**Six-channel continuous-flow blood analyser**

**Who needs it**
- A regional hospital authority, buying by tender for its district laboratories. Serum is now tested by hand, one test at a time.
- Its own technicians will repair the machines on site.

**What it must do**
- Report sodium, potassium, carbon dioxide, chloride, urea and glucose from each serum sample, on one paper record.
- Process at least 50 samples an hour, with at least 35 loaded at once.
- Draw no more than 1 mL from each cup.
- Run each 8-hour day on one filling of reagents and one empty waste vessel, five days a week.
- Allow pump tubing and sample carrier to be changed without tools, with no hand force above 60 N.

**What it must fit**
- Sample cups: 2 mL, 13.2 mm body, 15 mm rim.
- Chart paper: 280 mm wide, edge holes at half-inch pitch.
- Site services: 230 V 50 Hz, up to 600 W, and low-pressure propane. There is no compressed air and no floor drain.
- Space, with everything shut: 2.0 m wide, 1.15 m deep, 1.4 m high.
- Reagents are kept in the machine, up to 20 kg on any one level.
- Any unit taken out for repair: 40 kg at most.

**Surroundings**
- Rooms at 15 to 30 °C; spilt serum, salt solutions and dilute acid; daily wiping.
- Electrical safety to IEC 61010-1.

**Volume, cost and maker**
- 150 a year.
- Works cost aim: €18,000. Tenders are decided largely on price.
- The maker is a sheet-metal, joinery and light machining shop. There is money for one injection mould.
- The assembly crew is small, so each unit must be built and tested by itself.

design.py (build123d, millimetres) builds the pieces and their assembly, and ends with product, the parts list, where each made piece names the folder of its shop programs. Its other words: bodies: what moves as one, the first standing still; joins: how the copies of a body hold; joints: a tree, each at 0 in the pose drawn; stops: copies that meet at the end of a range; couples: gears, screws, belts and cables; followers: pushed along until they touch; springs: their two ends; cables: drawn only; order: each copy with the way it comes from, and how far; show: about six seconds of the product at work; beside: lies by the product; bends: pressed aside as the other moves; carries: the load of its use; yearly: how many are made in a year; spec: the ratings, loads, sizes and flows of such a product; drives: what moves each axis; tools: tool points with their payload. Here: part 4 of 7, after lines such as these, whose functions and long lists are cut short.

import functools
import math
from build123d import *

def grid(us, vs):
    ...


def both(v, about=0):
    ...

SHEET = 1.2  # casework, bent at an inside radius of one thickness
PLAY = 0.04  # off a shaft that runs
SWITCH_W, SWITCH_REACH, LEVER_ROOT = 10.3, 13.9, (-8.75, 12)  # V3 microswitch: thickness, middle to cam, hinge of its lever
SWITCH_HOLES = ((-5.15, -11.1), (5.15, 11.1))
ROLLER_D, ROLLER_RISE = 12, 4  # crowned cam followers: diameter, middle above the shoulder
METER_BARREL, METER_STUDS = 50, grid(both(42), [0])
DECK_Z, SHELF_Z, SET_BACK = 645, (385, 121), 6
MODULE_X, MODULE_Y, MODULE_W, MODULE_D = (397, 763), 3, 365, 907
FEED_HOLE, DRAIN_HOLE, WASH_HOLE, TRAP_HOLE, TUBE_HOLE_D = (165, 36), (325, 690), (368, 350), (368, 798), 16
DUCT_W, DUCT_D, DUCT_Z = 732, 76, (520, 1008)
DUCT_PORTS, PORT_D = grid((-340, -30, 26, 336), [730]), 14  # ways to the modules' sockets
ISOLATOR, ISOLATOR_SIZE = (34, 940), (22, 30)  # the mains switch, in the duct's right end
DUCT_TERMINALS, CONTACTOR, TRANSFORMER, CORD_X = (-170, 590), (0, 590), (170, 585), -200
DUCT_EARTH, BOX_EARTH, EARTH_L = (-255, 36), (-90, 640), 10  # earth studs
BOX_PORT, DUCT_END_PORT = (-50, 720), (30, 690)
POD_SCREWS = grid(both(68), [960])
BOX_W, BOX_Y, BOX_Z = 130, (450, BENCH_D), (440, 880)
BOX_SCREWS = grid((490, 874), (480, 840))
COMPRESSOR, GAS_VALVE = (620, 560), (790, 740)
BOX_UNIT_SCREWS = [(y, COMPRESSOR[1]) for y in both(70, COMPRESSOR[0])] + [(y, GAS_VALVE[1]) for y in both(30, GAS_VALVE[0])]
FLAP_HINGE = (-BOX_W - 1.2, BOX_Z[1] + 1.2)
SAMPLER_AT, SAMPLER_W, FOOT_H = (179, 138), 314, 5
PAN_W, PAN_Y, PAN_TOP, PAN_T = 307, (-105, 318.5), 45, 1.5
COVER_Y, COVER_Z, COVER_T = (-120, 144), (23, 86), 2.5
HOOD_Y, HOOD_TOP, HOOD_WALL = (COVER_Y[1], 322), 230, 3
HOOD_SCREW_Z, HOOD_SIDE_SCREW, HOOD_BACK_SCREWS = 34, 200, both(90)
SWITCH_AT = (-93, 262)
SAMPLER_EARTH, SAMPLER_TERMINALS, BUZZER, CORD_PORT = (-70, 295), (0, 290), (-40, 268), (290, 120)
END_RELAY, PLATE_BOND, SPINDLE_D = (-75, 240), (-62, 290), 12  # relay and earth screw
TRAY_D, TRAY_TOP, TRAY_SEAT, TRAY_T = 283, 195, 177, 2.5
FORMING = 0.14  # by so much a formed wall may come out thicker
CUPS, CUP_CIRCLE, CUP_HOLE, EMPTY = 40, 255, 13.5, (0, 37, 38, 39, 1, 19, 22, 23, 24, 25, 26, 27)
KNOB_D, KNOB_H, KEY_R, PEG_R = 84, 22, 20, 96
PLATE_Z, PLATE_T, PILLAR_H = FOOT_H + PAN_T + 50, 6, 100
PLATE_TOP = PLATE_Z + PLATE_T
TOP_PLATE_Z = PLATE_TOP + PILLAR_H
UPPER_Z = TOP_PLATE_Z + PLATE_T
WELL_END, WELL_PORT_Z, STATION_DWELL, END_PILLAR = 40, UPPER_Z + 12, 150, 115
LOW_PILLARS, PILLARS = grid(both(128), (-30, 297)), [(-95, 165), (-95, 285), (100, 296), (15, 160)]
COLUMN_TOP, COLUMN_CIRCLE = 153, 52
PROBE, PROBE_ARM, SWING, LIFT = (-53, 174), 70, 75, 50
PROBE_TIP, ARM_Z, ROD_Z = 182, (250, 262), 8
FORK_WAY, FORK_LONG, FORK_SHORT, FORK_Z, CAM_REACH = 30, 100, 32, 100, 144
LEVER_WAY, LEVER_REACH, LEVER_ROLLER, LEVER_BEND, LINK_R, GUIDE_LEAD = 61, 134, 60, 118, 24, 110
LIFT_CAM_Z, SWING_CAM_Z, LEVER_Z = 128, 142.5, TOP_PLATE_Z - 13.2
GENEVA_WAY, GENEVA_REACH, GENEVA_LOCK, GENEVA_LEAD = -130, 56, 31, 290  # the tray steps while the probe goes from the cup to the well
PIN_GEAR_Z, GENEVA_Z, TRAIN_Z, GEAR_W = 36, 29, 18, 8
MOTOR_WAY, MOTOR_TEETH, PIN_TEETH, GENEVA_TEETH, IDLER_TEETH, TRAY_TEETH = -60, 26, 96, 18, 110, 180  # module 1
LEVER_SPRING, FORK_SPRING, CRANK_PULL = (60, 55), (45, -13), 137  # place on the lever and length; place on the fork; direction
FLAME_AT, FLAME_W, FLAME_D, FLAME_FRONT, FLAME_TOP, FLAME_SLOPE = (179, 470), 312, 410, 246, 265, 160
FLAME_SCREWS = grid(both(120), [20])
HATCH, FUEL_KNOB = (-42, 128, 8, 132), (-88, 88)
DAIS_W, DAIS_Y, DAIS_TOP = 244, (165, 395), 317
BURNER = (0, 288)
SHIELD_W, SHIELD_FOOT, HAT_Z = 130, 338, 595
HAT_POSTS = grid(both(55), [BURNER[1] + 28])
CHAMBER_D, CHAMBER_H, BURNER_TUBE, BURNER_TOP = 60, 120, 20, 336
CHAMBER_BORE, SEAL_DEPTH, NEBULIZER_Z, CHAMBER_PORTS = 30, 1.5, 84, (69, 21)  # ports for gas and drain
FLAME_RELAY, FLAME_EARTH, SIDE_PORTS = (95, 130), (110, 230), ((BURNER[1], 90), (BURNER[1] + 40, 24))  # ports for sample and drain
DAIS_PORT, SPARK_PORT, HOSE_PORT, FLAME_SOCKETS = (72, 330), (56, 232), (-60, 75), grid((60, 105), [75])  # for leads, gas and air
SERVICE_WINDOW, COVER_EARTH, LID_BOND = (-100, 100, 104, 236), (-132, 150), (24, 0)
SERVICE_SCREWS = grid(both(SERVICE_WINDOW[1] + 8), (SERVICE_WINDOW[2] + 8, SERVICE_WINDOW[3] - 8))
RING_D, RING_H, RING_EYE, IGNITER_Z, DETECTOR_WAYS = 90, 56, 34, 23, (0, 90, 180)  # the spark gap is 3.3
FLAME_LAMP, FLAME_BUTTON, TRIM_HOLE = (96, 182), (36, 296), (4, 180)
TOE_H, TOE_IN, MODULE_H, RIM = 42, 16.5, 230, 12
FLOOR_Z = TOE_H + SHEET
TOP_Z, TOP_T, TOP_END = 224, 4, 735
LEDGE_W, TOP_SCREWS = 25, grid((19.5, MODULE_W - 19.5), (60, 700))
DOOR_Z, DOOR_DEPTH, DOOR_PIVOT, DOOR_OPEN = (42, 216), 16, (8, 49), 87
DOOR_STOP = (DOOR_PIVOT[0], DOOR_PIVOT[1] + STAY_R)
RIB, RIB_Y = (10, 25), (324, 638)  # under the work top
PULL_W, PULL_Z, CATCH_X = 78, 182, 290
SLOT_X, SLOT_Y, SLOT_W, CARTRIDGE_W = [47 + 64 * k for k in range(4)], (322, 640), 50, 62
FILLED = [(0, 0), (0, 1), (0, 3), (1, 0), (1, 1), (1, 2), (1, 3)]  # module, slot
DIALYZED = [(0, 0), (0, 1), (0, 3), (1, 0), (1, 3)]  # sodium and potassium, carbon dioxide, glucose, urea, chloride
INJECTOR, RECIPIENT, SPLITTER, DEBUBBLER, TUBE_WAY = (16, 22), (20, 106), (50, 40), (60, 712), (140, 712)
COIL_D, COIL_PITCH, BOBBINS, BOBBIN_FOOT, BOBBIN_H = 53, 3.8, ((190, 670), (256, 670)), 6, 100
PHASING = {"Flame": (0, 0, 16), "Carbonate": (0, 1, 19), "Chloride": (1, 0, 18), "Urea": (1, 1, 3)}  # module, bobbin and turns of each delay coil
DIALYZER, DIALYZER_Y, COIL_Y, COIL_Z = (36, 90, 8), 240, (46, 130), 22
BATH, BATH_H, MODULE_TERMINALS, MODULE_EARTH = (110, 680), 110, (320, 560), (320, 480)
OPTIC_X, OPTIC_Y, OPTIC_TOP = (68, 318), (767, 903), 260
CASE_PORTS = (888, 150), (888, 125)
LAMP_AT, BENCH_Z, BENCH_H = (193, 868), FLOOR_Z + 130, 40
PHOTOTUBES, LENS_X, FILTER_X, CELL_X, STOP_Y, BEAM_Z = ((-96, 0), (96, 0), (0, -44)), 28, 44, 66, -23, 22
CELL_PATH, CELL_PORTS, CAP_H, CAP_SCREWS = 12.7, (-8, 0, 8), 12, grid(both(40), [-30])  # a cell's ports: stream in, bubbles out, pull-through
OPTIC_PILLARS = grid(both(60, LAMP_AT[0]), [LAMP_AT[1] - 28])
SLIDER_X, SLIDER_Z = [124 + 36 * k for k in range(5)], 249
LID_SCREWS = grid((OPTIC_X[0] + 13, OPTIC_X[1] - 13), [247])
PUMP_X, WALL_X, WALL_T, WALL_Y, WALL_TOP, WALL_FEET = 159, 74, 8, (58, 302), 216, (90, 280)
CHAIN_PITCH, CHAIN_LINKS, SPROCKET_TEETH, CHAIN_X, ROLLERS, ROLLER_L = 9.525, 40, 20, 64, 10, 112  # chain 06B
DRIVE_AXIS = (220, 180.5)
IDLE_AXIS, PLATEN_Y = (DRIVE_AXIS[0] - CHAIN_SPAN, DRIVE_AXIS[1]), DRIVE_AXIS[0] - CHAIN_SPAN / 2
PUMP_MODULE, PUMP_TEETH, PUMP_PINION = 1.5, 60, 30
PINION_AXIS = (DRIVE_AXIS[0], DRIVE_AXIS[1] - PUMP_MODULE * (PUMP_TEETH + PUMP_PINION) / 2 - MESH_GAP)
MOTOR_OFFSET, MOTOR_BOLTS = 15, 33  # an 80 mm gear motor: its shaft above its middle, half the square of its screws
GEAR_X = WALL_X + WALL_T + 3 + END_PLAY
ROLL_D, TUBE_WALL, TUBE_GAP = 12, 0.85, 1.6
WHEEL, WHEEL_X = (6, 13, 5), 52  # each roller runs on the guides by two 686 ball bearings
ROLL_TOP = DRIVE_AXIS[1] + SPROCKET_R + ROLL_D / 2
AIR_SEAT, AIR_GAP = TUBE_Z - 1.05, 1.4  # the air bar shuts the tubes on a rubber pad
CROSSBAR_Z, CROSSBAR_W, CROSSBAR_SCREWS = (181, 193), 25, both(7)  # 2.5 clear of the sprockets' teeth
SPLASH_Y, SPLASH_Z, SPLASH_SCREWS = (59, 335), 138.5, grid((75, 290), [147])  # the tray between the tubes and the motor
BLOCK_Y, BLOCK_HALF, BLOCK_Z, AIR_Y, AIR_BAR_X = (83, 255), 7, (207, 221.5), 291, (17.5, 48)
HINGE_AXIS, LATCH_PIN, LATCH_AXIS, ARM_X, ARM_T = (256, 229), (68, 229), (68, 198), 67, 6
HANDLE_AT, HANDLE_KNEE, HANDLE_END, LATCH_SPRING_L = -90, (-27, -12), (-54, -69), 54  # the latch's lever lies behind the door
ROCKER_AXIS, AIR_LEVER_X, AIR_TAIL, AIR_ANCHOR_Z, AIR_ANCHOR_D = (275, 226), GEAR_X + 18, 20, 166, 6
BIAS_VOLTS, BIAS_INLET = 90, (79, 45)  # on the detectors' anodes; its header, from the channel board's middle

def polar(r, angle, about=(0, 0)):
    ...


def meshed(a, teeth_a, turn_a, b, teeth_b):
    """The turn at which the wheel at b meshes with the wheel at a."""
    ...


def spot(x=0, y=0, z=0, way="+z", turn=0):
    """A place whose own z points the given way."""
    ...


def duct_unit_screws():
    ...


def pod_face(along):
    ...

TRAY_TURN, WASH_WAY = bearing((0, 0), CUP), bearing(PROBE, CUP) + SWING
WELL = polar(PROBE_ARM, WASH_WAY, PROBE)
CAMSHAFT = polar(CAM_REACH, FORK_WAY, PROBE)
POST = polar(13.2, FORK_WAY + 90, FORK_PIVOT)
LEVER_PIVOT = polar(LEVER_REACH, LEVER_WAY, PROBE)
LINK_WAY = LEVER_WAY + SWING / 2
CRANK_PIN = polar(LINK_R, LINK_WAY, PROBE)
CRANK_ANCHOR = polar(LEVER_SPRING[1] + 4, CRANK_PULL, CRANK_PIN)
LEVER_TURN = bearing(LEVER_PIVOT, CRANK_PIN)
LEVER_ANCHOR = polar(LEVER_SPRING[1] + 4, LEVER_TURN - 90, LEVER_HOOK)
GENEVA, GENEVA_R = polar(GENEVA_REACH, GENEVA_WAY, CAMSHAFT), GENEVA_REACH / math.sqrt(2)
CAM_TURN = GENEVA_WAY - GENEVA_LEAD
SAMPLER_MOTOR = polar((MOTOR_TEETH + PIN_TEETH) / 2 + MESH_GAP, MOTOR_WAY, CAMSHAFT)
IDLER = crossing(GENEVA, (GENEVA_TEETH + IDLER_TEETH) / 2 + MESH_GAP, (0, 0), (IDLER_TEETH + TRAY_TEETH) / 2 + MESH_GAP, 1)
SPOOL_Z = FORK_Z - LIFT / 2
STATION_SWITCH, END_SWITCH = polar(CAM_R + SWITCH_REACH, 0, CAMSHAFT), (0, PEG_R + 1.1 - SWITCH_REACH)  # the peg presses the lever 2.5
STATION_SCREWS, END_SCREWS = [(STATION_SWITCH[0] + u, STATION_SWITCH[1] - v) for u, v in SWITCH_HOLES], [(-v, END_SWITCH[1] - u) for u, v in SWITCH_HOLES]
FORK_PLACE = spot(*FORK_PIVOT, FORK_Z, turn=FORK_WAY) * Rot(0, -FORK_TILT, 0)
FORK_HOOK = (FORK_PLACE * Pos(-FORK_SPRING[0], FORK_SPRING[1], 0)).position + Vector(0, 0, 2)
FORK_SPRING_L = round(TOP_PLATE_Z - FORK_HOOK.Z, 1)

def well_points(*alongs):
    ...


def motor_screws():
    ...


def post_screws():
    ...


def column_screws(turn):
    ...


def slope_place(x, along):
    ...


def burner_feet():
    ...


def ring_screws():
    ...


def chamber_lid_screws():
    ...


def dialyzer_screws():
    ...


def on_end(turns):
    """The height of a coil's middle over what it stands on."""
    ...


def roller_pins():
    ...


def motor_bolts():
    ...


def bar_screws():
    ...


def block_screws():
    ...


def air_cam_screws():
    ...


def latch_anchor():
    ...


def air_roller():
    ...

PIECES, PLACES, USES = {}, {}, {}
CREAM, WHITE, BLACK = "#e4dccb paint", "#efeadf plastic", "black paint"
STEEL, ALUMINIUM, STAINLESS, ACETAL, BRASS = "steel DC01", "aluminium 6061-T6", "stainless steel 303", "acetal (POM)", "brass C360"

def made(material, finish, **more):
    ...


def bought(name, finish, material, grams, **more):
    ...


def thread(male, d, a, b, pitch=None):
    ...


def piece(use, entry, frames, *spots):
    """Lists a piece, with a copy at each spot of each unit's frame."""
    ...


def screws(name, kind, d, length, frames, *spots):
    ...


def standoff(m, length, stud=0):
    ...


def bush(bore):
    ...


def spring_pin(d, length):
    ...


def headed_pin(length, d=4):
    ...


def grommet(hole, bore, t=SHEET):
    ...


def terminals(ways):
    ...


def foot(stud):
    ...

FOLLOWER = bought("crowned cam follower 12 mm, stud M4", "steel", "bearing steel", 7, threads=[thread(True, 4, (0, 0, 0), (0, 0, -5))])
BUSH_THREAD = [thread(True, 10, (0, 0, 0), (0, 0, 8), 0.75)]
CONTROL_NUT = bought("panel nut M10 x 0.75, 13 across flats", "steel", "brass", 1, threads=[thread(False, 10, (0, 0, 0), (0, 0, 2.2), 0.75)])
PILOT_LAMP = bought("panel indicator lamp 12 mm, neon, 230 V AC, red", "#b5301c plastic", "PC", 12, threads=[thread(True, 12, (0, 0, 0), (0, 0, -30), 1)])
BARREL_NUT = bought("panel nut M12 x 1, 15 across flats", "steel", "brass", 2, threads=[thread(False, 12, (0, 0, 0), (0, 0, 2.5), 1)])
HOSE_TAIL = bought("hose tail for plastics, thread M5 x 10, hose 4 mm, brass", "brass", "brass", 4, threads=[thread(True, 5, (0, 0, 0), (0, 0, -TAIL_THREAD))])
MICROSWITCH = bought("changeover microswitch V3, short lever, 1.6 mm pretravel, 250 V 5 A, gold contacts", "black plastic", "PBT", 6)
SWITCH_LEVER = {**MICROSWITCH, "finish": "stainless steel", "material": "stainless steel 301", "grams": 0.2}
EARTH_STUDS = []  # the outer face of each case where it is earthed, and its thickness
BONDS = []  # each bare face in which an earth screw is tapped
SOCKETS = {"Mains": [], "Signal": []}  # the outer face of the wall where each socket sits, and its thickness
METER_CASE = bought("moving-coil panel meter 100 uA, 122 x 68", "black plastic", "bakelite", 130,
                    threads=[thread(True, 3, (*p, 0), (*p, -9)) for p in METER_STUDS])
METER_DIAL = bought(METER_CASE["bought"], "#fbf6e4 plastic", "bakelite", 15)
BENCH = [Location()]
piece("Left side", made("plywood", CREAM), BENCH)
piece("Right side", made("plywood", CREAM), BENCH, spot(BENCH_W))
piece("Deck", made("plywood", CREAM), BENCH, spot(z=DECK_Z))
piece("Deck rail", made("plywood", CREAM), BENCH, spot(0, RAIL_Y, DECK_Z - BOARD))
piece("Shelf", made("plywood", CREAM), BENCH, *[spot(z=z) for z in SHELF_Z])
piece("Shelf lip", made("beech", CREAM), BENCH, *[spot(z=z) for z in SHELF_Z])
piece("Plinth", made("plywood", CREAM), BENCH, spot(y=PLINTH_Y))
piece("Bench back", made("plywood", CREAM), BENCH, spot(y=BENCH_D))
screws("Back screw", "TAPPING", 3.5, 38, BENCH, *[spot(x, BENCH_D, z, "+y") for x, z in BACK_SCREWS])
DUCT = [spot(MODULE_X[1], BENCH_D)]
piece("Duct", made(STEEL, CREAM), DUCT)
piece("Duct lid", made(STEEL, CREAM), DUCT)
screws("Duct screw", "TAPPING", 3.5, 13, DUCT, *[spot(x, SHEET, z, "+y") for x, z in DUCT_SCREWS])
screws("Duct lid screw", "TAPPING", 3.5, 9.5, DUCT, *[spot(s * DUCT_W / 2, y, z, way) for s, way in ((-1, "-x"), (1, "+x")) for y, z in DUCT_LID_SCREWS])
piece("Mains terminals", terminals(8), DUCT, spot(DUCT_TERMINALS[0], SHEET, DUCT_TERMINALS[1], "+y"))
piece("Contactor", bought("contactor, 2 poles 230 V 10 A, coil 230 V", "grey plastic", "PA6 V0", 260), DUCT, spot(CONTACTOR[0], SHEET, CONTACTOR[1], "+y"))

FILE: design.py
piece("Isolator", bought("mains rocker switch, 2 poles, snap-in 22 x 30, 250 V 16 A", "black plastic", "PA6 V0", 18), DUCT, spot(DUCT_W / 2, *ISOLATOR, "+x"))
piece("Lamp transformer", bought("constant-voltage transformer 230 V to 6 V, 40 VA, with thermal fuse", "grey steel", "steel", 1300), DUCT,
      spot(TRANSFORMER[0], SHEET, TRANSFORMER[1], "+y"))
screws("Duct unit screw", "TAPPING", 3.5, 16, DUCT, *[spot(x, SHEET + 3, z, "+y") for x, z in duct_unit_screws()])
DUCT_STUD, BOX_STUD = DUCT[0] * spot(*DUCT_EARTH, DUCT_Z[0], "-z"), spot(BOX_EARTH[0], BOX_Y[1], BOX_EARTH[1], "+y")
EARTH_STUDS += [(DUCT_STUD, SHEET), (BOX_STUD, SHEET)]
piece("Cord gland", {"bought": "GLAND M16"}, DUCT, spot(CORD_X, 36, DUCT_Z[0], "-z"))
piece("Mains plug", bought("earthed mains plug CEE 7/7, 16 A", "grey plastic", "PVC", 45), DUCT, spot(CORD_X + 110, 36, 17, "+x"))
piece("Gland nut", bought("lock nut M16 x 1.5", "grey plastic", "PA6", 2, threads=[thread(False, 16, (0, 0, 0), (0, 0, 5), 1.5)]), DUCT,
      spot(CORD_X, 36, DUCT_Z[0] + SHEET))
piece("Meter pod", made("PA12", WHITE), DUCT)
screws("Pod screw", "TAPPING", 2.9, 9.5, DUCT, *[spot(x, SHEET, z, "+y") for x, z in POD_SCREWS])
piece("Phasing meter", METER_CASE, DUCT, pod_face(0))
piece("Pod nut", {"bought": "ISO4032 M3"}, DUCT, *[pod_face(0) * spot(*p, -3.07, "-z") for p in METER_STUDS])
piece("Phasing meter dial", METER_DIAL, DUCT, pod_face(0))
piece("Side box", made("aluminium 5052-H32", CREAM), BENCH)
piece("Box grommet", grommet(30, 24), BENCH, spot(BOX_PORT[0], BOX_Y[1], BOX_PORT[1], "+y"))
piece("Duct end grommet", grommet(30, 24), DUCT, *[spot(s * DUCT_W / 2, *DUCT_END_PORT, way) for s, way in ((-1, "-x"), (1, "+x"))])
piece("Duct grommet", grommet(20, 15), DUCT, spot(0, SHEET, POD_SCREWS[0][1], "+y"))
piece("Side flap", made("aluminium 5052-H32", CREAM), BENCH)
HINGE, HINGE_AT = bought("piano hinge 32 x 0.8, 420 long, aluminium, weld-on", CREAM, "aluminium", 20), spot(FLAP_HINGE[0], BOX_Y[0] + 22, FLAP_HINGE[1])
piece("Fixed hinge leaf", HINGE, BENCH, HINGE_AT)
piece("Flap hinge leaf", HINGE, BENCH, HINGE_AT)
screws("Box screw", "TAPPING", 3.5, 16, BENCH, *[spot(-SHEET, y, z, "-x") for y, z in BOX_SCREWS], *[spot(-SHEET - 3, y, z, "-x") for y, z in BOX_UNIT_SCREWS])
piece("Compressor", bought("diaphragm air compressor 230 V 60 W, 1 bar, with pressure switch", "grey paint", "aluminium", 2400), BENCH,
      spot(-SHEET, *COMPRESSOR, "-x"))

piece("Gas valve", bought("propane solenoid valve 230 V 5 W, normally shut", "brass", "brass", 280), BENCH, spot(-SHEET, *GAS_VALVE, "-x"))

SAMPLER = [spot(*SAMPLER_AT, DECK_Z)]
CAM_PLACE, TRAY_PLACE, ROD_PLACE = spot(*CAMSHAFT, turn=CAM_TURN), spot(turn=TRAY_TURN), spot(*PROBE, turn=LINK_WAY + GUIDE_LEAD)
LEVER_PLACE, ARM_PLACE = spot(*LEVER_PIVOT, LEVER_Z, turn=LEVER_TURN), spot(*PROBE, ARM_Z[0], turn=WASH_WAY)
PINION_PLACE = spot(*SAMPLER_MOTOR, turn=meshed(CAMSHAFT, PIN_TEETH, CAM_TURN, SAMPLER_MOTOR, MOTOR_TEETH))
IDLER_TURN = meshed((0, 0), TRAY_TEETH, TRAY_TURN, IDLER, IDLER_TEETH)
FORK_STUD, LEVER_STUD = spot(*POST, FORK_Z, turn=FORK_WAY) * spot(0, -6, 0, "-y"), spot(*LEVER_PIVOT, TOP_PLATE_Z, "-z")
piece("Sampler pan", made(STEEL, BLACK), SAMPLER)
SAMPLER_STUD = SAMPLER[0] * spot(*SAMPLER_EARTH, FOOT_H, "-z")
EARTH_STUDS += [(SAMPLER_STUD, PAN_T)]
PLATE_LUG = SAMPLER[0] * spot(*PLATE_BOND, PLATE_TOP)
SAMPLER_SOCKET = SAMPLER[0] * spot(SAMPLER_W / 2 - (CORD_PORT[1] - COVER_Z[0]) * math.tan(math.radians(1)), *CORD_PORT, "+x") * Rot(-1, 0, 0)
BONDS += [PLATE_LUG]
SOCKETS["Mains"] += [(SAMPLER_SOCKET, HOOD_WALL)]
piece("Sampler foot", foot(8), SAMPLER, *[spot(*p, FOOT_H) for p in LOW_PILLARS])
piece("Low pillar", standoff(4, 50), SAMPLER, *[spot(*p, FOOT_H + PAN_T) for p in LOW_PILLARS])
piece("Mechanism plate", made(ALUMINIUM, "aluminium"), SAMPLER, spot(z=PLATE_Z))
piece("Pillar", standoff(4, PILLAR_H, 6), SAMPLER, *[spot(*p, PLATE_TOP) for p in PILLARS])
piece("Top plate", made(ALUMINIUM, "aluminium"), SAMPLER, spot(z=TOP_PLATE_Z))
screws("Plate screw", "ISO7045", 4, 12, SAMPLER, *[spot(*p, PLATE_TOP) for p in LOW_PILLARS])
screws("Top plate screw", "ISO7045", 4, 12, SAMPLER, *[spot(*p, UPPER_Z) for p in PILLARS])
screws("Under screw", "ISO7045", 4, 12, SAMPLER, *[spot(*p, PLATE_Z, "-z") for p in column_screws(90) + motor_screws() + post_screws()])
piece("Plate bush", bush(8), SAMPLER, spot(*PROBE, PLATE_TOP), spot(*CAMSHAFT, PLATE_TOP), spot(*CAMSHAFT, UPPER_Z))
piece("Tray column", made(ALUMINIUM, "aluminium"), SAMPLER)
piece("Column bush", bush(8), SAMPLER, spot(z=COLUMN_TOP), spot(z=PLATE_Z, way="-z"))
piece("Tray shaft", made(STAINLESS, "stainless steel"), SAMPLER, TRAY_PLACE)
piece("Tray gear", made(ALUMINIUM, "aluminium"), SAMPLER, TRAY_PLACE * spot(z=TRAIN_Z))
piece("Tray hub", made(ALUMINIUM, "aluminium"), SAMPLER, TRAY_PLACE)
piece("Tray pin", spring_pin(3, 20), SAMPLER, *[TRAY_PLACE * spot(0, 0, z, "+y") for z in (TRAIN_Z + 13, 161)])
piece("Tray key", {"bought": "ISO2338 4x10"}, SAMPLER, TRAY_PLACE * spot(KEY_R, 0, TRAY_SEAT - 7.7))
piece("Shaft clip", {"bought": "DIN6799 6"}, SAMPLER, spot(z=PLATE_Z - 2.9), spot(*CAMSHAFT, UPPER_Z + 2.05))
piece("Sample tray", made("ABS", WHITE), SAMPLER, TRAY_PLACE)
piece("Tray knob", made("ABS", WHITE), SAMPLER, spot(z=TRAY_SEAT + TRAY_T + FORMING / 2))
CUP_ENTRY = bought("sample cup 2 mL", "#ecd9a8 plastic", "PS", 3, prop=True)
piece("Cup", CUP_ENTRY, SAMPLER, *[TRAY_PLACE * spot(*polar(CUP_CIRCLE / 2, 360 / CUPS * k), TRAY_TOP + FORMING) for k in range(CUPS) if k not in EMPTY])
piece("Spare cup", {**CUP_ENTRY, "finish": "#e8b850 plastic"}, SAMPLER, *[spot(*polar(98, -84 + 10 * k), TRAY_TOP + FORMING + 22) for k in range(5)])
piece("Stop peg", made(ALUMINIUM, "red aluminium"), SAMPLER, TRAY_PLACE * spot(*polar(PEG_R, 360 / CUPS * 19), TRAY_TOP + FORMING))
piece("Gear stud", made(STAINLESS, "stainless steel"), SAMPLER, spot(*GENEVA), spot(*IDLER))
piece("Idler gear", made(ACETAL, WHITE), SAMPLER, spot(*IDLER, TRAIN_Z, turn=IDLER_TURN))
piece("Geneva pinion", made(BRASS, "brass"), SAMPLER, spot(*GENEVA, TRAIN_Z, turn=meshed(IDLER, IDLER_TEETH, IDLER_TURN, GENEVA, GENEVA_TEETH)))
piece("Geneva wheel", made(BRASS, "brass"), SAMPLER, spot(*GENEVA, GENEVA_Z, turn=GENEVA_WAY))
piece("Stud clip", {"bought": "DIN6799 4"}, SAMPLER, spot(*GENEVA, TRAIN_Z - 0.8), spot(*IDLER, TRAIN_Z - 0.8), FORK_STUD * spot(z=13.3),
      LEVER_STUD * spot(z=13.3))
piece("Camshaft", made(STAINLESS, "stainless steel"), SAMPLER, CAM_PLACE)
piece("Pin gear", made(ALUMINIUM, "grey aluminium"), SAMPLER, CAM_PLACE * spot(z=PIN_GEAR_Z))
piece("Geneva pin", {"bought": "ISO2338 6x14"}, SAMPLER, CAM_PLACE * spot(GENEVA_R, 0, PIN_GEAR_Z + GEAR_W, "-z"))
piece("Locking disc", made(STAINLESS, "stainless steel"), SAMPLER, CAM_PLACE * spot(z=GENEVA_Z))
screws("Disc screw", "ISO7045", 4, 14, SAMPLER, *[CAM_PLACE * spot(*polar(20, a), PIN_GEAR_Z + GEAR_W) for a in both(125)])
piece("Lift cam", made(ACETAL, WHITE), SAMPLER, CAM_PLACE * spot(z=LIFT_CAM_Z))
piece("Swing cam", made(ACETAL, WHITE), SAMPLER, CAM_PLACE * spot(z=SWING_CAM_Z))
piece("Cam pin", spring_pin(3, 20), SAMPLER, *[CAM_PLACE * spot(0, 0, z, "+y") for z in (PIN_GEAR_Z + 14, LIFT_CAM_Z - 5, SWING_CAM_Z + 11)])
SAMPLER_DRIVE = bought("synchronous gear motor 230 V, 110 rpm, 14 W, 0.4 N m, 60 mm", "zinc steel", "steel", 480)
piece("Sampler motor", {**SAMPLER_DRIVE, "threads": [thread(False, 4, (*polar(24, 45 + 90 * k), 0), (*polar(24, 45 + 90 * k), -8)) for k in range(4)]}, SAMPLER,
      spot(*SAMPLER_MOTOR, PLATE_TOP, "-z", -MOTOR_WAY))
piece("Sampler motor shaft", {**SAMPLER_DRIVE, "finish": "steel", "grams": 11}, SAMPLER, PINION_PLACE * spot(0, 0, PLATE_TOP, "-z", 180))
piece("Motor pinion", made(BRASS, "brass"), SAMPLER, PINION_PLACE * spot(z=PIN_GEAR_Z))
screws("Pinion screw, thread lock", "ISO4026", 3, 6, SAMPLER, PINION_PLACE * spot(0, 8, PIN_GEAR_Z + 13, "+y"))
piece("Fork post", made(ALUMINIUM, "aluminium"), SAMPLER, spot(*POST, turn=FORK_WAY))
piece("Lever stud", made(STAINLESS, "stainless steel"), SAMPLER, FORK_STUD, LEVER_STUD)
piece("Lift fork", made(ALUMINIUM, "grey aluminium"), SAMPLER, FORK_PLACE)
piece("Fork pin", {"bought": "ISO2338 4x10"}, SAMPLER, FORK_PLACE * spot(-FORK_LONG, 8, 0, "+y"), FORK_PLACE * spot(-FORK_LONG, -8, 0, "-y"))
piece("Spring post", headed_pin(16), SAMPLER, FORK_PLACE * spot(-FORK_SPRING[0], 1, 0, "-y"), LEVER_PLACE * spot(LEVER_SPRING[0], 0, 5, "-z"))
piece("Spring anchor", headed_pin(30), SAMPLER, *[spot(*p, UPPER_Z, "-z") for p in (LEVER_ANCHOR, CRANK_ANCHOR)])
piece("Cam follower", FOLLOWER, SAMPLER, FORK_PLACE * spot(z=FORK_SHORT - ROLLER_RISE), LEVER_PLACE * spot(*polar(LEVER_ROLLER, LEVER_BEND), 0, "-z"))
piece("Fork spring", made("stainless steel 304", "stainless steel"), SAMPLER, spot(FORK_HOOK.X, FORK_HOOK.Y, TOP_PLATE_Z - FORK_SPRING_L))
piece("Swing lever", made(BRASS, "brass"), SAMPLER, LEVER_PLACE)
piece("Lever spring", made("stainless steel 304", "stainless steel"), SAMPLER, LEVER_PLACE * spot(LEVER_SPRING[0], -2, -7, "-y"),
      spot(*CRANK_PIN, LEVER_Z - 7, turn=CRANK_PULL) * spot(2, way="+x"))
piece("Probe rod", made(STAINLESS, "stainless steel"), SAMPLER, ROD_PLACE)
piece("Lift spool", made(BRASS, "brass"), SAMPLER, ROD_PLACE * spot(z=SPOOL_Z))
piece("Swing link", made(ALUMINIUM, "aluminium"), SAMPLER, ROD_PLACE * spot(z=SPOOL_Z + 15))
piece("Rod pin", spring_pin(3, 16), SAMPLER, *[ROD_PLACE * spot(0, 0, SPOOL_Z + z, "+y") for z in (10, 19)])
piece("Link pin", {"bought": "ISO2338 4x75"}, SAMPLER, ROD_PLACE * spot(LINK_R, 0, SPOOL_Z + 15))
piece("Swing sleeve", made(BRASS, "brass"), SAMPLER, spot(*PROBE, TOP_PLATE_Z))
piece("Swing crank", made(BRASS, "brass"), SAMPLER, spot(*PROBE, TOP_PLATE_Z - 7.4, turn=LINK_WAY))
piece("Crank pin", headed_pin(24), SAMPLER, spot(*CRANK_PIN, TOP_PLATE_Z - 0.7, "-z"))
piece("Probe arm", made(ACETAL, "#f1ece4 plastic"), SAMPLER, ARM_PLACE)
screws("Arm screw", "ISO4026", 3, 6, SAMPLER, ARM_PLACE * spot(-10 + PLAY / 2, 0, 6, "-x"), ARM_PLACE * spot(PROBE_ARM + 6.8, 0, 6, "+x"))
piece("Probe", made("stainless steel 316", "stainless steel"), SAMPLER, spot(*WELL, PROBE_TIP, turn=WASH_WAY))
piece("Wash well", made(ACETAL, "black plastic"), SAMPLER, spot(*WELL, UPPER_Z))
screws("Well screw", "ISO7045", 3, 12, SAMPLER, *[spot(*p, TOP_PLATE_Z, "-z") for p in well_points(-10, 10)])
piece("Wash tail", {**HOSE_TAIL, "bought": "hose tail for plastics, thread M5 x 10, hose 2 mm, brass"}, SAMPLER, spot(WELL[0], WELL[1] + 22, WELL_PORT_Z, "+y"))
piece("Well tail", HOSE_TAIL, SAMPLER, spot(WELL[0] + WELL_END, WELL[1], WELL_PORT_Z, "+x"))
STATION_PLACE, END_PLACE = spot(*STATION_SWITCH, UPPER_Z + SWITCH_W / 2, "-z"), spot(*END_SWITCH, PLATE_TOP + END_PILLAR + SWITCH_W / 2, "-z", 90)
STATION_CAM_PLACE = spot(*CAMSHAFT, UPPER_Z + 3.5, turn=STATION_DWELL / 2 + 24)
piece("Station cam", made(ACETAL, WHITE), SAMPLER, STATION_CAM_PLACE)
screws("Station cam screw, thread lock", "ISO4026", 3, 6, SAMPLER, STATION_CAM_PLACE * spot(0, 10 - PLAY / 2, 7, "+y"))
piece("Station switch", MICROSWITCH, SAMPLER, STATION_PLACE)
piece("Station switch lever", SWITCH_LEVER, SAMPLER, STATION_PLACE)
SEALED_SWITCH = "sealed microswitch V3, IP67, potted leads, short lever, 1.6 mm pretravel, 12 V 0.1 A"
piece("End switch", {**MICROSWITCH, "bought": SEALED_SWITCH}, SAMPLER, END_PLACE)
piece("End switch lever", {**SWITCH_LEVER, "bought": SEALED_SWITCH}, SAMPLER, END_PLACE)
piece("End relay", bought("isolating relay unit 230 V with a 12 V SELV sensing loop, changeover 250 V 2 A", "grey plastic", "PA6 V0", 95), SAMPLER,
      spot(*END_RELAY, PLATE_TOP))
screws("End relay screw", "ISO7045", 4, 8, SAMPLER, *[spot(x, END_RELAY[1], PLATE_TOP + 3) for x in both(30, END_RELAY[0])])
piece("End pillar", standoff(3, END_PILLAR), SAMPLER, *[spot(*p, PLATE_TOP) for p in END_SCREWS])
screws("End pillar screw", "ISO7045", 3, 12, SAMPLER, *[spot(*p, PLATE_Z, "-z") for p in END_SCREWS])
screws("Microswitch screw", "ISO7045", 3, 16, SAMPLER, *[place * spot(*p, -SWITCH_W / 2, "-z") for place in (STATION_PLACE, END_PLACE) for p in SWITCH_HOLES])
piece("Buzzer", bought("buzzer 230 V, 30 mm, with two ears", "black plastic", "ABS", 15), SAMPLER, spot(*BUZZER, UPPER_Z))
screws("Buzzer screw", "ISO7045", 3, 8, SAMPLER, *[spot(x, BUZZER[1], UPPER_Z + 2) for x in both(20, BUZZER[0])])
piece("Sampler terminals", terminals(6), SAMPLER, spot(*SAMPLER_TERMINALS, PLATE_TOP))
screws("Sampler terminal screw", "ISO7045", 4, 8, SAMPLER, *[spot(x, SAMPLER_TERMINALS[1], PLATE_TOP + 3) for x in both(36, SAMPLER_TERMINALS[0])])
piece("Sampler cover", made("ABS", "#e4dccb plastic"), SAMPLER)
screws("Cover screw", "ISO7045", 4, 12, SAMPLER, *[spot(*p, COVER_Z[1]) for p in column_screws(30)])
piece("Sampler hood", made("ABS", "#e4dccb plastic"), SAMPLER)
screws("Hood screw", "TAPPING", 3.5, 9.5, SAMPLER, *[spot(s * (SAMPLER_W / 2 - 0.13), HOOD_SIDE_SCREW, HOOD_SCREW_Z, way)
    for s, way in ((-1, "-x"), (1, "+x"))], *[spot(x, HOOD_Y[1] - 0.13, HOOD_SCREW_Z, "+y") for x in HOOD_BACK_SCREWS])
piece("Rod collar", made("ABS", "black plastic"), SAMPLER, spot(*PROBE, HOOD_TOP))
POWER_SWITCH = bought("lit push-button switch with two keys, snap-in, 250 V 3 A", "black plastic", "PC V0", 22)
piece("Sampler switch", POWER_SWITCH, SAMPLER, spot(*SWITCH_AT, HOOD_TOP))
piece("Power key", {**POWER_SWITCH, "finish": "#d9705a plastic", "grams": 1}, SAMPLER, spot(SWITCH_AT[0], SWITCH_AT[1] + 10.5, HOOD_TOP))
piece("Alarm key", {**POWER_SWITCH, "finish": WHITE, "grams": 1}, SAMPLER, spot(SWITCH_AT[0], SWITCH_AT[1] - 10.5, HOOD_TOP))

FLAME = [spot(*FLAME_AT, DECK_Z)]
CHAMBER_PLACE, RING_PLACE = spot(*BURNER, FOOT_H + SHEET), spot(*BURNER, DAIS_TOP)
piece("Burner case", made(STEEL, CREAM), FLAME)
piece("Burner foot", foot(6), FLAME, *[spot(*p, FOOT_H) for p in burner_feet()])
piece("Foot nut", {"bought": "ISO4032 M4"}, FLAME, *[spot(*p, FOOT_H + SHEET) for p in burner_feet()])
piece("Burner cover", made(STEEL, CREAM), FLAME)
screws("Burner cover screw", "TAPPING", 3.5, 9.5, FLAME, *[spot(x, y, z, way) for y, way in ((0, "-y"), (FLAME_D, "+y")) for x, z in FLAME_SCREWS])
piece("Hatch", made(STEEL, CREAM), FLAME, slope_place(0, 0))
screws("Hatch screw", "TAPPING", 3.5, 9.5, FLAME, slope_place((HATCH[0] + HATCH[1]) / 2, HATCH[2] + 8) * spot(z=SHEET))
piece("Fuel valve", bought("propane needle valve, panel mount M10", "brass", "brass", 90, threads=BUSH_THREAD), FLAME, slope_place(*FUEL_KNOB) * spot(z=-SHEET))
piece("Fuel valve nut", CONTROL_NUT, FLAME, slope_place(*FUEL_KNOB))
piece("Fuel knob", bought("push-on skirted knob 32 mm, 1/4 in shaft", "black plastic", "bakelite", 10), FLAME, slope_place(*FUEL_KNOB) * spot(z=0.8))
piece("Burner dais", made(STEEL, CREAM), FLAME)
piece("Dais grommet", grommet(12, 8), FLAME, spot(*DAIS_PORT, DAIS_TOP), spot(*SPARK_PORT, DAIS_TOP))
piece("Burner grommet", grommet(30, 24), FLAME, spot(HOSE_PORT[0], FLAME_D, HOSE_PORT[1], "+y"))
piece("Service plate", made(STEEL, CREAM), FLAME)
screws("Service screw", "TAPPING", 3.5, 9.5, FLAME, *[spot(x, FLAME_D + SHEET, z, "+y") for x, z in SERVICE_SCREWS])
piece("Chimney half", made(STEEL, CREAM), FLAME, spot(*BURNER), spot(*BURNER, turn=180))
piece("Chimney shield", made("stainless steel 304", "stainless steel"), FLAME)
piece("Hat post", made(STAINLESS, "stainless steel"), FLAME, *[spot(*p, DAIS_TOP) for p in HAT_POSTS])
screws("Hat screw", "ISO7380", 4, 8, FLAME, *[spot(*p, HAT_Z) for p in HAT_POSTS])
screws("Dais screw", "ISO7380", 4, 8, FLAME, *[spot(*p, DAIS_TOP - SHEET, "-z") for p in HAT_POSTS + [(x, BURNER[1] + y) for x, y in ring_screws()]])
piece("Spray chamber", made(ACETAL, WHITE), FLAME, CHAMBER_PLACE)
screws("Chamber screw", "ISO7380", 4, 10, FLAME, *[spot(x, BURNER[1], FOOT_H, "-z") for x in both(15)])
piece("Chamber lid", made("stainless steel 304", "stainless steel"), FLAME, CHAMBER_PLACE * spot(z=CHAMBER_H))
piece("Chamber seal", {"bought": "ORING 30x2"}, FLAME, CHAMBER_PLACE * spot(z=CHAMBER_H - SEAL_DEPTH / 2))
screws("Chamber lid screw", "ISO7380", 4, 20, FLAME, *[CHAMBER_PLACE * spot(*p, CHAMBER_H + 10) for p in chamber_lid_screws()])
piece("Chamber tail", HOSE_TAIL, FLAME, *[CHAMBER_PLACE * spot(0, CHAMBER_D / 2, z, "+y") for z in CHAMBER_PORTS])
piece("Side grommet", grommet(PORT_D, 10), FLAME, *[spot(FLAME_W / 2, *p, "+x") for p in SIDE_PORTS])
piece("Flame relay", bought("burner control 230 V: spark ignition, shuts the gas within a second of flame failure", "black plastic", "PA6 V0", 180), FLAME,
      spot(*FLAME_RELAY, FOOT_H + SHEET))
screws("Relay screw", "ISO7045", 4, 10, FLAME, *[spot(x, FLAME_RELAY[1], FOOT_H, "-z") for x in both(40, FLAME_RELAY[0])])
piece("Relay nut", {"bought": "ISO4032 M4"}, FLAME, *[spot(x, FLAME_RELAY[1], FOOT_H + SHEET + 3) for x in both(40, FLAME_RELAY[0])])
FLAME_STUD = FLAME[0] * spot(*FLAME_EARTH, FOOT_H, "-z")
COVER_STUD, BURNER_LUG = FLAME[0] * spot(COVER_EARTH[0], FLAME_D, COVER_EARTH[1], "+y"), FLAME[0] * CHAMBER_PLACE * spot(*LID_BOND, CHAMBER_H + 10)
FLAME_MAINS, FLAME_SIGNAL = (FLAME[0] * spot(x, FLAME_D, z, "+y") for x, z in FLAME_SOCKETS)
EARTH_STUDS += [(FLAME_STUD, SHEET), (COVER_STUD, SHEET)]
BONDS += [BURNER_LUG]
SOCKETS["Mains"] += [(FLAME_MAINS, SHEET)]
SOCKETS["Signal"] += [(FLAME_SIGNAL, SHEET)]
piece("Nebulizer", bought("concentric nebulizer, 2 mL a minute at 1 bar, M6 nose", "stainless steel", "stainless steel 316", 45,
                          threads=[thread(True, 6, (0, 0, 0), (0, 0, -14))]), FLAME, CHAMBER_PLACE * spot(CHAMBER_D / 2, 0, NEBULIZER_Z, "+x"))
piece("Burner tube", made("stainless steel 304", "stainless steel"), FLAME, spot(*BURNER))
piece("Burner head", made(STAINLESS, "stainless steel"), FLAME, spot(*BURNER, BURNER_TOP - 12))
piece("Detector ring", made(ALUMINIUM, "black aluminium"), FLAME, RING_PLACE)
piece("Flame detector", bought(f"red-sensitive vacuum photocell, {BIAS_VOLTS} V DC, in a barrel with iris and interference filter: 589, 671 or 766 nm",
                               "black aluminium", "aluminium", 40), FLAME,
      *[RING_PLACE * spot(turn=a) * spot(RING_D / 2, 0, RING_EYE, "+x") for a in DETECTOR_WAYS])
screws("Detector screw", "ISO4026", 4, 10, FLAME, *[RING_PLACE * spot(*polar(38, a), RING_EYE + 18 - PLAY / 2) for a in DETECTOR_WAYS])
piece("Igniter", bought("spark and flame-sensing electrode, M6 sleeve", "white ceramic", "ceramic", 6, threads=[thread(True, 6, (0, 0, 0), (0, 0, -14))]), FLAME,
      RING_PLACE * spot(0, -RING_D / 2, IGNITER_Z, "-y"))
piece("Glass chimney", bought("borosilicate tube 60 x 2.5, 180 long", "clear", "glass", 180), FLAME, RING_PLACE * spot(z=RING_H - 10))
piece("Flame lamp", PILOT_LAMP, FLAME, spot(*FLAME_LAMP, DAIS_TOP))
piece("Ignition button", bought("push button 12 mm, 250 V 1 A", "chrome", "brass", 14, threads=[thread(True, 12, (0, 0, 0), (0, 0, -10), 1)]), FLAME,
      spot(FLAME_BUTTON[0], DAIS_Y[0], FLAME_BUTTON[1], "-y"))
piece("Dais nut", BARREL_NUT, FLAME, spot(*FLAME_LAMP, DAIS_TOP - SHEET, "-z"), spot(FLAME_BUTTON[0], DAIS_Y[0] + SHEET, FLAME_BUTTON[1], "+y"))
piece("Trimming tool", bought("trimming screwdriver 5 x 75", "#d9882a plastic", "acetate", 55, prop=True), FLAME, spot(*TRIM_HOLE, DAIS_TOP))

MODULES = [spot(x, MODULE_Y, DECK_Z) for x in MODULE_X]
OPTIC_PLACE, BATH_PLACE = spot(*LAMP_AT, BENCH_Z), spot(*BATH, FLOOR_Z)
CARTRIDGES, DIALYZERS = ([MODULES[m] * spot(SLOT_X[k], SLOT_Y[0], TOP_Z) for m, k in which] for which in (FILLED, DIALYZED))
piece("Module toe", made(STEEL, BLACK), MODULES)
piece("Module shell", made(STEEL, CREAM), MODULES)
piece("Module front", made(STEEL, CREAM), MODULES)
piece("Module back", made(STEEL, CREAM), MODULES)
piece("Ledge", made(STEEL, CREAM), MODULES, spot(0, 380), spot(MODULE_W, 380, turn=180))
piece("Pivot block", made("mild steel S235", CREAM), MODULES, *[s for p in (DOOR_PIVOT, DOOR_STOP) for s in (spot(0, *p), spot(MODULE_W, *p, turn=180))])
piece("Door", made(STEEL, CREAM), MODULES)
piece("Door pivot, thread lock", bought("shoulder screw 4 x 2, M3", "steel", "steel", 1.5, threads=[thread(True, 3, (0, 0, -2), (0, 0, -8))]), MODULES,
      spot(RIM + 2.8, *DOOR_PIVOT, "+x"), spot(MODULE_W - RIM - 2.8, *DOOR_PIVOT, "-x"))
piece("Door stop, thread lock", PIECES["Door pivot, thread lock"], MODULES, spot(RIM + 2.8, *DOOR_STOP, "+x"), spot(MODULE_W - RIM - 2.8, *DOOR_STOP, "-x"))
piece("Door pull", made("PA12", WHITE), MODULES, spot(MODULE_W / 2, 0, PULL_Z - 0.5))
screws("Pull screw", "TAPPING", 2.9, 9.5, MODULES, *[spot(x, SHEET, PULL_Z, "+y") for x in both(28, MODULE_W / 2)])
piece("Module top", made("ABS", WHITE), MODULES)
piece("Top rib", made("ABS", WHITE), MODULES, *[spot(MODULE_W / 2, y, TOP_Z - TOP_T) for y in RIB_Y])
screws("Top screw", "TAPPING", 3.5, 9.5, MODULES, *[spot(*p, TOP_Z) for p in TOP_SCREWS])
piece("Door catch", bought("self-adhesive magnetic catch 46 x 15, 20 N", WHITE, "PA6", 14), MODULES, spot(CATCH_X, DOOR_DEPTH, TOP_Z - TOP_T))
piece("Clear cover", made("acrylic", "clear"), MODULES)
piece("Drip pan", bought("seamless spill tray 240 x 300 x 25", "black plastic", "PP", 135), MODULES)
piece("Drain funnel", bought("drain funnel 36 mm with 8 mm hose tail", WHITE, "PP", 6), MODULES, spot(*DRAIN_HOLE, FLOOR_Z))
piece("Floor grommet", grommet(TUBE_HOLE_D, 12, 2 * SHEET), MODULES, spot(*FEED_HOLE, FLOOR_Z))
piece("Tube grommet", grommet(TUBE_HOLE_D, 12), MODULES, spot(LAMP_AT[0], OPTIC_Y[0] + SHEET, 185, "-y"))
piece("Main splitter", bought("borosilicate stream splitter, four ways", "clear", "glass", 4), MODULES[:1], spot(*SPLITTER, TOP_Z, turn=90))
piece("Second splitter", bought("borosilicate stream splitter, two ways", "clear", "glass", 2), MODULES[1:], spot(*SPLITTER, TOP_Z, turn=90))
piece("Debubbler", bought("borosilicate debubbler, air off at the top", "clear", "glass", 2), MODULES[:1], spot(*DEBUBBLER, TOP_Z, turn=-90))
piece("Module terminals", terminals(6), MODULES, spot(*MODULE_TERMINALS, FLOOR_Z, turn=90))
screws("Terminal screw", "TAPPING", 3.5, 9.5, MODULES, *[spot(MODULE_TERMINALS[0], y, FLOOR_Z + 3) for y in both(36, MODULE_TERMINALS[1])])
MODULE_STUDS = [frame * spot(*MODULE_EARTH, TOE_H - SHEET, "-z") for frame in MODULES]
EARTH_STUDS += [(place, 2 * SHEET) for place in MODULE_STUDS]
piece("Bath core", made(ALUMINIUM, "aluminium"), MODULES, BATH_PLACE)
piece("Bath coil", bought("borosilicate heating coil 53 mm, 18 turns, 2 mm bore", "clear", "glass", 55), MODULES, BATH_PLACE * spot(z=16 + on_end(18)))
piece("Bath heater", bought("cartridge heater 10 x 70, 230 V 60 W", "stainless steel", "stainless steel", 30), MODULES, BATH_PLACE * spot(z=34))
piece("Bath thermostat", bought("stem thermostat 37 C, 6 x 45, 250 V 2 A, with thermal fuse", "brass", "brass", 9), MODULES,
      BATH_PLACE * spot(0, 13, BATH_H - 48))
piece("Bath can", made("PP", WHITE), MODULES, BATH_PLACE)
piece("Coil bobbin", made(ACETAL, WHITE), MODULES, *[spot(*p, FLOOR_Z) for p in BOBBINS])
screws("Bobbin screw", "ISO7045", 4, 10, MODULES, *[spot(*p, TOE_H - SHEET, "-z") for p in BOBBINS])
for stream, (m, n, turns) in PHASING.items():
    piece(f"{stream} phasing coil", bought(f"borosilicate phasing coil {COIL_D} mm, {turns} turns, 2 mm bore", "clear", "glass", 3 * turns), MODULES[m:m + 1],
          spot(*BOBBINS[n], FLOOR_Z + BOBBIN_FOOT + on_end(turns)))
screws("Floor screw", "ISO7045", 4, 10, MODULES, *[spot(*p, TOE_H - SHEET, "-z") for p in grid(both(14, BATH[0]), [BATH[1]]) + OPTIC_PILLARS])
piece("Colorimeter case", made(STEEL, CREAM), MODULES)
piece("Case grommet", grommet(12, 8), MODULES, *[spot(OPTIC_X[0], *p, "-x") for p in CASE_PORTS])
MODULE_SOCKETS = [[frame * spot(x + DUCT_W / 2, MODULE_D, z - DECK_Z, "+y") for x, z in DUCT_PORTS[:2]] for frame in MODULES]
SOCKETS["Signal"] += [(left, SHEET) for left, _ in MODULE_SOCKETS]
SOCKETS["Mains"] += [(right, SHEET) for _, right in MODULE_SOCKETS]
piece("Colorimeter lid", made(STEEL, CREAM), MODULES)
screws("Lid screw", "TAPPING", 3.5, 9.5, MODULES, *[spot(x, OPTIC_Y[0], z, "-y") for x, z in LID_SCREWS])
TRIMMER = bought("panel trimmer with knob, 10k, M6 bush", WHITE, "PA6", 2, threads=[thread(True, 6, (0, 0, 0), (0, 0, -6), 0.75)])
piece("Trimmer", TRIMMER, MODULES, *[spot(x, OPTIC_Y[0], SLIDER_Z, "-y") for x in SLIDER_X[1:]])
piece("Lamp trimmer", {**TRIMMER, "finish": "#b5301c plastic"}, MODULES, spot(SLIDER_X[0], OPTIC_Y[0], SLIDER_Z, "-y"))
piece("Trimmer nut", bought("panel nut M6 x 0.75, 8 across flats", "steel", "brass", 0.5, threads=[thread(False, 6, (0, 0, 0), (0, 0, 2), 0.75)]), MODULES,
      *[spot(x, OPTIC_Y[0] + SHEET, SLIDER_Z, "+y") for x in SLIDER_X])
OPTIC_PILLAR = round(BENCH_Z - FLOOR_Z)
piece("Optic pillar", standoff(4, OPTIC_PILLAR, 6), MODULES, *[spot(*p, BENCH_Z, "-z") for p in OPTIC_PILLARS])

piece("Optical block", made(ALUMINIUM, "black aluminium"), MODULES, OPTIC_PLACE)
piece("Exciter lamp", bought("prefocused lamp 6 V 15 W in its socket", "clear", "glass", 16), MODULES, OPTIC_PLACE * spot(z=6))
piece("Phototube", bought(f"vacuum phototube, {BIAS_VOLTS} V DC, in its socket", "clear", "glass", 14), MODULES, *[OPTIC_PLACE * spot(*p, 6) for p in PHOTOTUBES])
piece("Lens", bought("condenser lens f 18 in a slide", "clear", "glass", 12), MODULES, *[OPTIC_PLACE * spot(x, 0, 10) for x in both(LENS_X)])
piece("Filter", bought("interference filter in a slide", "#2f7d55 plastic", "glass", 12), MODULES, *[OPTIC_PLACE * spot(x, 0, 10) for x in both(FILTER_X)])
# The iris is set, at about 2.4
piece("Reference filter", bought("grey filter, 2 %, with an iris of 1 to 4 mm, in a slide", "black plastic", "glass", 12), MODULES,
      OPTIC_PLACE * spot(0, STOP_Y, 10, turn=90))
piece("Flow cell", bought("debubbling flow cell, three ports, 12.7 mm light path", "black glass", "glass", 20), MODULES,
      *[OPTIC_PLACE * spot(x, 0, 10) for x in both(CELL_X)])
piece("Blanking plug", bought("ribbed blanking plug for a 9 mm bore, black", "black plastic", "LDPE", 0.5), MODULES,
      *[OPTIC_PLACE * spot(*p, BEAM_Z, way) for p, way in (((-112, 0), "-x"), ((112, 0), "+x"), ((0, -60), "-y"))])
piece("Optic cap", made(ALUMINIUM, "black aluminium"), MODULES, OPTIC_PLACE * spot(z=BENCH_H))
piece("Cap screw", bought("knurled thumb screw DIN 464 M4 x 20", "blackened steel", "steel", 9, threads=[thread(True, 4, (0, 0, 0), (0, 0, -20))]), MODULES,
      *[OPTIC_PLACE * spot(*p, BENCH_H + CAP_H) for p in CAP_SCREWS])
piece("Cartridge", made("ABS", WHITE), CARTRIDGES)
piece("Coil clip", bought("clip for 24 mm on a fir-tree stem", "#9aa3a8 plastic", "PA6", 2), CARTRIDGES, *[spot(-6, y, 4) for y in COIL_Y])
piece("Mixing coil", bought("borosilicate mixing coil 24 mm, 14 turns, 2 mm bore", "clear", "glass", 16), CARTRIDGES,
      *[spot(-6, y, COIL_Z, "+y") for y in COIL_Y])
piece("Glass fitting", bought("borosilicate injection fitting, three inlets", "clear", "glass", 3), CARTRIDGES, spot(*INJECTOR, 4))
piece("Recipient fitting", bought("borosilicate injection fitting, two inlets", "clear", "glass", 2), DIALYZERS, spot(*RECIPIENT, 4))
piece("Dialyzer plate", made("acrylic", "clear"), DIALYZERS, spot(0, DIALYZER_Y, 4), spot(0, DIALYZER_Y, 4.1 + 2 * DIALYZER[2], "-z", 180))
piece("Membrane", bought("cellulose dialysis membrane 34 x 88", "clear", "acetate", 0.3, flexible=True), DIALYZERS, spot(0, DIALYZER_Y, 4 + DIALYZER[2]))
screws("Dialyzer screw", "ISO7045", 4, 25, DIALYZERS, *[spot(x, DIALYZER_Y + y, 4.1 + 2 * DIALYZER[2]) for x, y in dialyzer_screws()])

PUMPS = [m * spot(PUMP_X) for m in MODULES]
SIDES, OUTER = ((-1, "-x"), (1, "+x")), WALL_X + WALL_T
PUMP_PINION_PLACE = spot(0, *PINION_AXIS, "+x", meshed(DRIVE_AXIS, PUMP_TEETH, 0, PINION_AXIS, PUMP_PINION))
SHOE_PLACE, HOOK_X = spot(0, PLATEN_Y, ROLL_TOP + TUBE_GAP), ARM_X - ARM_T / 2 - 0.5
CHAIN = bought("stainless roller chain 06B-1, 40 pitches, each fourth pin extended", "stainless steel", "stainless steel", 170)
piece("Pump wall", made(ALUMINIUM, "grey aluminium"), PUMPS, *[spot(x) for x in both(WALL_X + WALL_T / 2)])
screws("Wall foot screw, thread lock", "ISO7045", 4, 10, PUMPS, *[spot(*p, TOE_H - SHEET, "-z") for p in grid(both(WALL_X + WALL_T / 2), WALL_FEET)])
piece("Pump bush", bush(12), PUMPS, *[spot(s * OUTER, *p, way) for s, way in SIDES for p in (DRIVE_AXIS, IDLE_AXIS)])
piece("Drive shaft", made(STAINLESS, "stainless steel"), PUMPS, spot(0, *DRIVE_AXIS, "+x"))
piece("Idle shaft", made(STAINLESS, "stainless steel"), PUMPS, spot(0, *IDLE_AXIS, "+x"))
piece("Pump clip", {"bought": "DIN6799 9"}, PUMPS, spot(-GEAR_X - 1, *DRIVE_AXIS, "+x"), spot(-GEAR_X - 1, *IDLE_AXIS, "+x"),
      spot(GEAR_X - 0.1, *IDLE_AXIS, "+x"))
piece("Sprocket", bought("stainless sprocket 06B-1, 20 teeth, bore 12, cross hole 4", "stainless steel", "stainless steel", 135), PUMPS,
      *[spot(x, *p, way) for p in (DRIVE_AXIS, IDLE_AXIS) for x, way in ((-CHAIN_X, "+x"), (CHAIN_X, "-x"))])
piece("Sprocket pin", spring_pin(4, 22), PUMPS, *[spot(x, *p, "+y") for p in (DRIVE_AXIS, IDLE_AXIS) for x in both(CHAIN_X - 9)])
piece("Left chain", CHAIN, PUMPS, spot(-CHAIN_X, *DRIVE_AXIS))
piece("Right chain", CHAIN, PUMPS, spot(CHAIN_X, *DRIVE_AXIS))
piece("Roller", made(STAINLESS, "stainless steel"), PUMPS, *[spot(0, DRIVE_AXIS[0] + y, DRIVE_AXIS[1] + z, "+x") for y, z in roller_pins()])
piece("Track bearing", {"bought": "BEARING 686"}, PUMPS,
      *[spot(x - WHEEL[2] / 2, DRIVE_AXIS[0] + y, DRIVE_AXIS[1] + z, "+x") for y, z in roller_pins() for x in both(WHEEL_X)])
piece("Crossbar", made(ALUMINIUM, "aluminium"), PUMPS, spot(0, PLATEN_Y))
piece("Roller guide", made("stainless steel 420", "stainless steel"), PUMPS, *[spot(x, PLATEN_Y) for x in both(WHEEL_X)])
screws("Guide screw", "ISO7380", 4, 16, PUMPS, *[spot(x, PLATEN_Y + y, CROSSBAR_Z[0], "-z") for x, y in grid(both(WHEEL_X), CROSSBAR_SCREWS)])
piece("Splash tray", made("stainless steel 316", "stainless steel"), PUMPS)
screws("Splash tray screw", "TAPPING", 3.5, 13, PUMPS, *[spot(s * OUTER, *p, way) for s, way in SIDES for p in SPLASH_SCREWS])
piece("Tube block", made(ALUMINIUM, "aluminium"), PUMPS, *[spot(0, y) for y in BLOCK_Y])
screws("Block screw", "ISO7380", 3, 14, PUMPS, *[spot(s * OUTER, *p, way) for s, way in SIDES for p in block_screws()])
piece("Air block", made(ALUMINIUM, "aluminium"), PUMPS, spot(0, AIR_Y))
piece("Air pad", made("rubber NBR", "black rubber"), PUMPS, spot(0, AIR_Y, AIR_SEAT))
screws("Bar screw", "ISO7380", 4, 16, PUMPS, *[spot(s * OUTER, *p, way) for s, way in SIDES for p in bar_screws()])
PUMP_DRIVE = bought("induction gear motor 230 V 25 W, 120:1, 12 rpm, 8 N m, 80 mm frame, with fan and capacitor", "grey paint", "steel", 2500)
piece("Pump motor", {**PUMP_DRIVE, "threads": [thread(False, 5, (*p, 0), (*p, -12)) for p in grid(both(MOTOR_BOLTS), both(MOTOR_BOLTS, -MOTOR_OFFSET))]}, PUMPS,
      spot(WALL_X, *PINION_AXIS, "+x"))
piece("Pump motor shaft", {**PUMP_DRIVE, "finish": "steel", "grams": 28}, PUMPS, PUMP_PINION_PLACE * spot(z=WALL_X))
screws("Motor screw, thread lock", "ISO7380", 5, 16, PUMPS, *[spot(OUTER, *p, "+x") for p in motor_bolts()])
piece("Pump pinion", made("steel C45", "blackened steel"), PUMPS, PUMP_PINION_PLACE * spot(z=GEAR_X))
screws("Pump pinion screw, thread lock", "ISO4026", 5, 8, PUMPS, PUMP_PINION_PLACE * spot(0, 12, GEAR_X + 15, "+y"))
piece("Pump gear", made(BRASS, "brass"), PUMPS, spot(GEAR_X, *DRIVE_AXIS, "+x"))
piece("Gear pin", spring_pin(4, 22), PUMPS, spot(GEAR_X + 18.5, *DRIVE_AXIS, "+y"))
piece("Air cam", made(ACETAL, WHITE), PUMPS, spot(GEAR_X + 10, *DRIVE_AXIS, "+x"))
screws("Air cam screw", "ISO7380", 4, 16, PUMPS, *[spot(GEAR_X + 16, DRIVE_AXIS[0] + y, DRIVE_AXIS[1] + z, "+x") for y, z in air_cam_screws()])
piece("Rocker shaft", made(STAINLESS, "stainless steel"), PUMPS, spot(0, *ROCKER_AXIS, "+x"))
piece("Latch shaft", made(STAINLESS, "stainless steel"), PUMPS, spot(0, *LATCH_AXIS, "+x"))
piece("Rocker clip", {"bought": "DIN6799 4"}, PUMPS, *[spot(x, *ROCKER_AXIS, "+x") for x in (-OUTER - 0.8, OUTER + 0.1)])
piece("Latch clip", {"bought": "DIN6799 6"}, PUMPS, *[spot(x, *LATCH_AXIS, "+x") for x in (-OUTER - 0.8, OUTER + 0.1)])
piece("Air bar", made(ALUMINIUM, "grey aluminium"), PUMPS, spot(0, *ROCKER_AXIS))
piece("Air lever", made(ALUMINIUM, "aluminium"), PUMPS, spot(AIR_LEVER_X, *ROCKER_AXIS))
screws("Air set screw, thread lock", "ISO4026", 4, 5, PUMPS,
       *[spot(x, ROCKER_AXIS[0], ROCKER_AXIS[1] + 8 - PLAY / 2) for x in (sum(AIR_BAR_X) / 2, AIR_LEVER_X + 4)])
piece("Air follower", FOLLOWER, PUMPS, spot(AIR_LEVER_X, ROCKER_AXIS[0] + air_roller()[0], DRIVE_AXIS[1], "-x"))
piece("Air anchor", headed_pin(40, AIR_ANCHOR_D), PUMPS, spot(WALL_X, ROCKER_AXIS[0] + AIR_TAIL, AIR_ANCHOR_Z, "+x"))
piece("Air spring", made("stainless steel 304", "stainless steel"), PUMPS, spot(AIR_LEVER_X + 4, ROCKER_AXIS[0] + AIR_TAIL, AIR_ANCHOR_Z + AIR_ANCHOR_D / 2))
piece("Latch spring", made("stainless steel 304", "stainless steel"), PUMPS, spot(HANDLE_AT, latch_anchor()[0], latch_anchor()[1] + 2))
piece("Latch anchor", headed_pin(24), PUMPS, spot(-WALL_X, *latch_anchor(), "-x"))
piece("Pump guard", made(STEEL, CREAM), PUMPS)
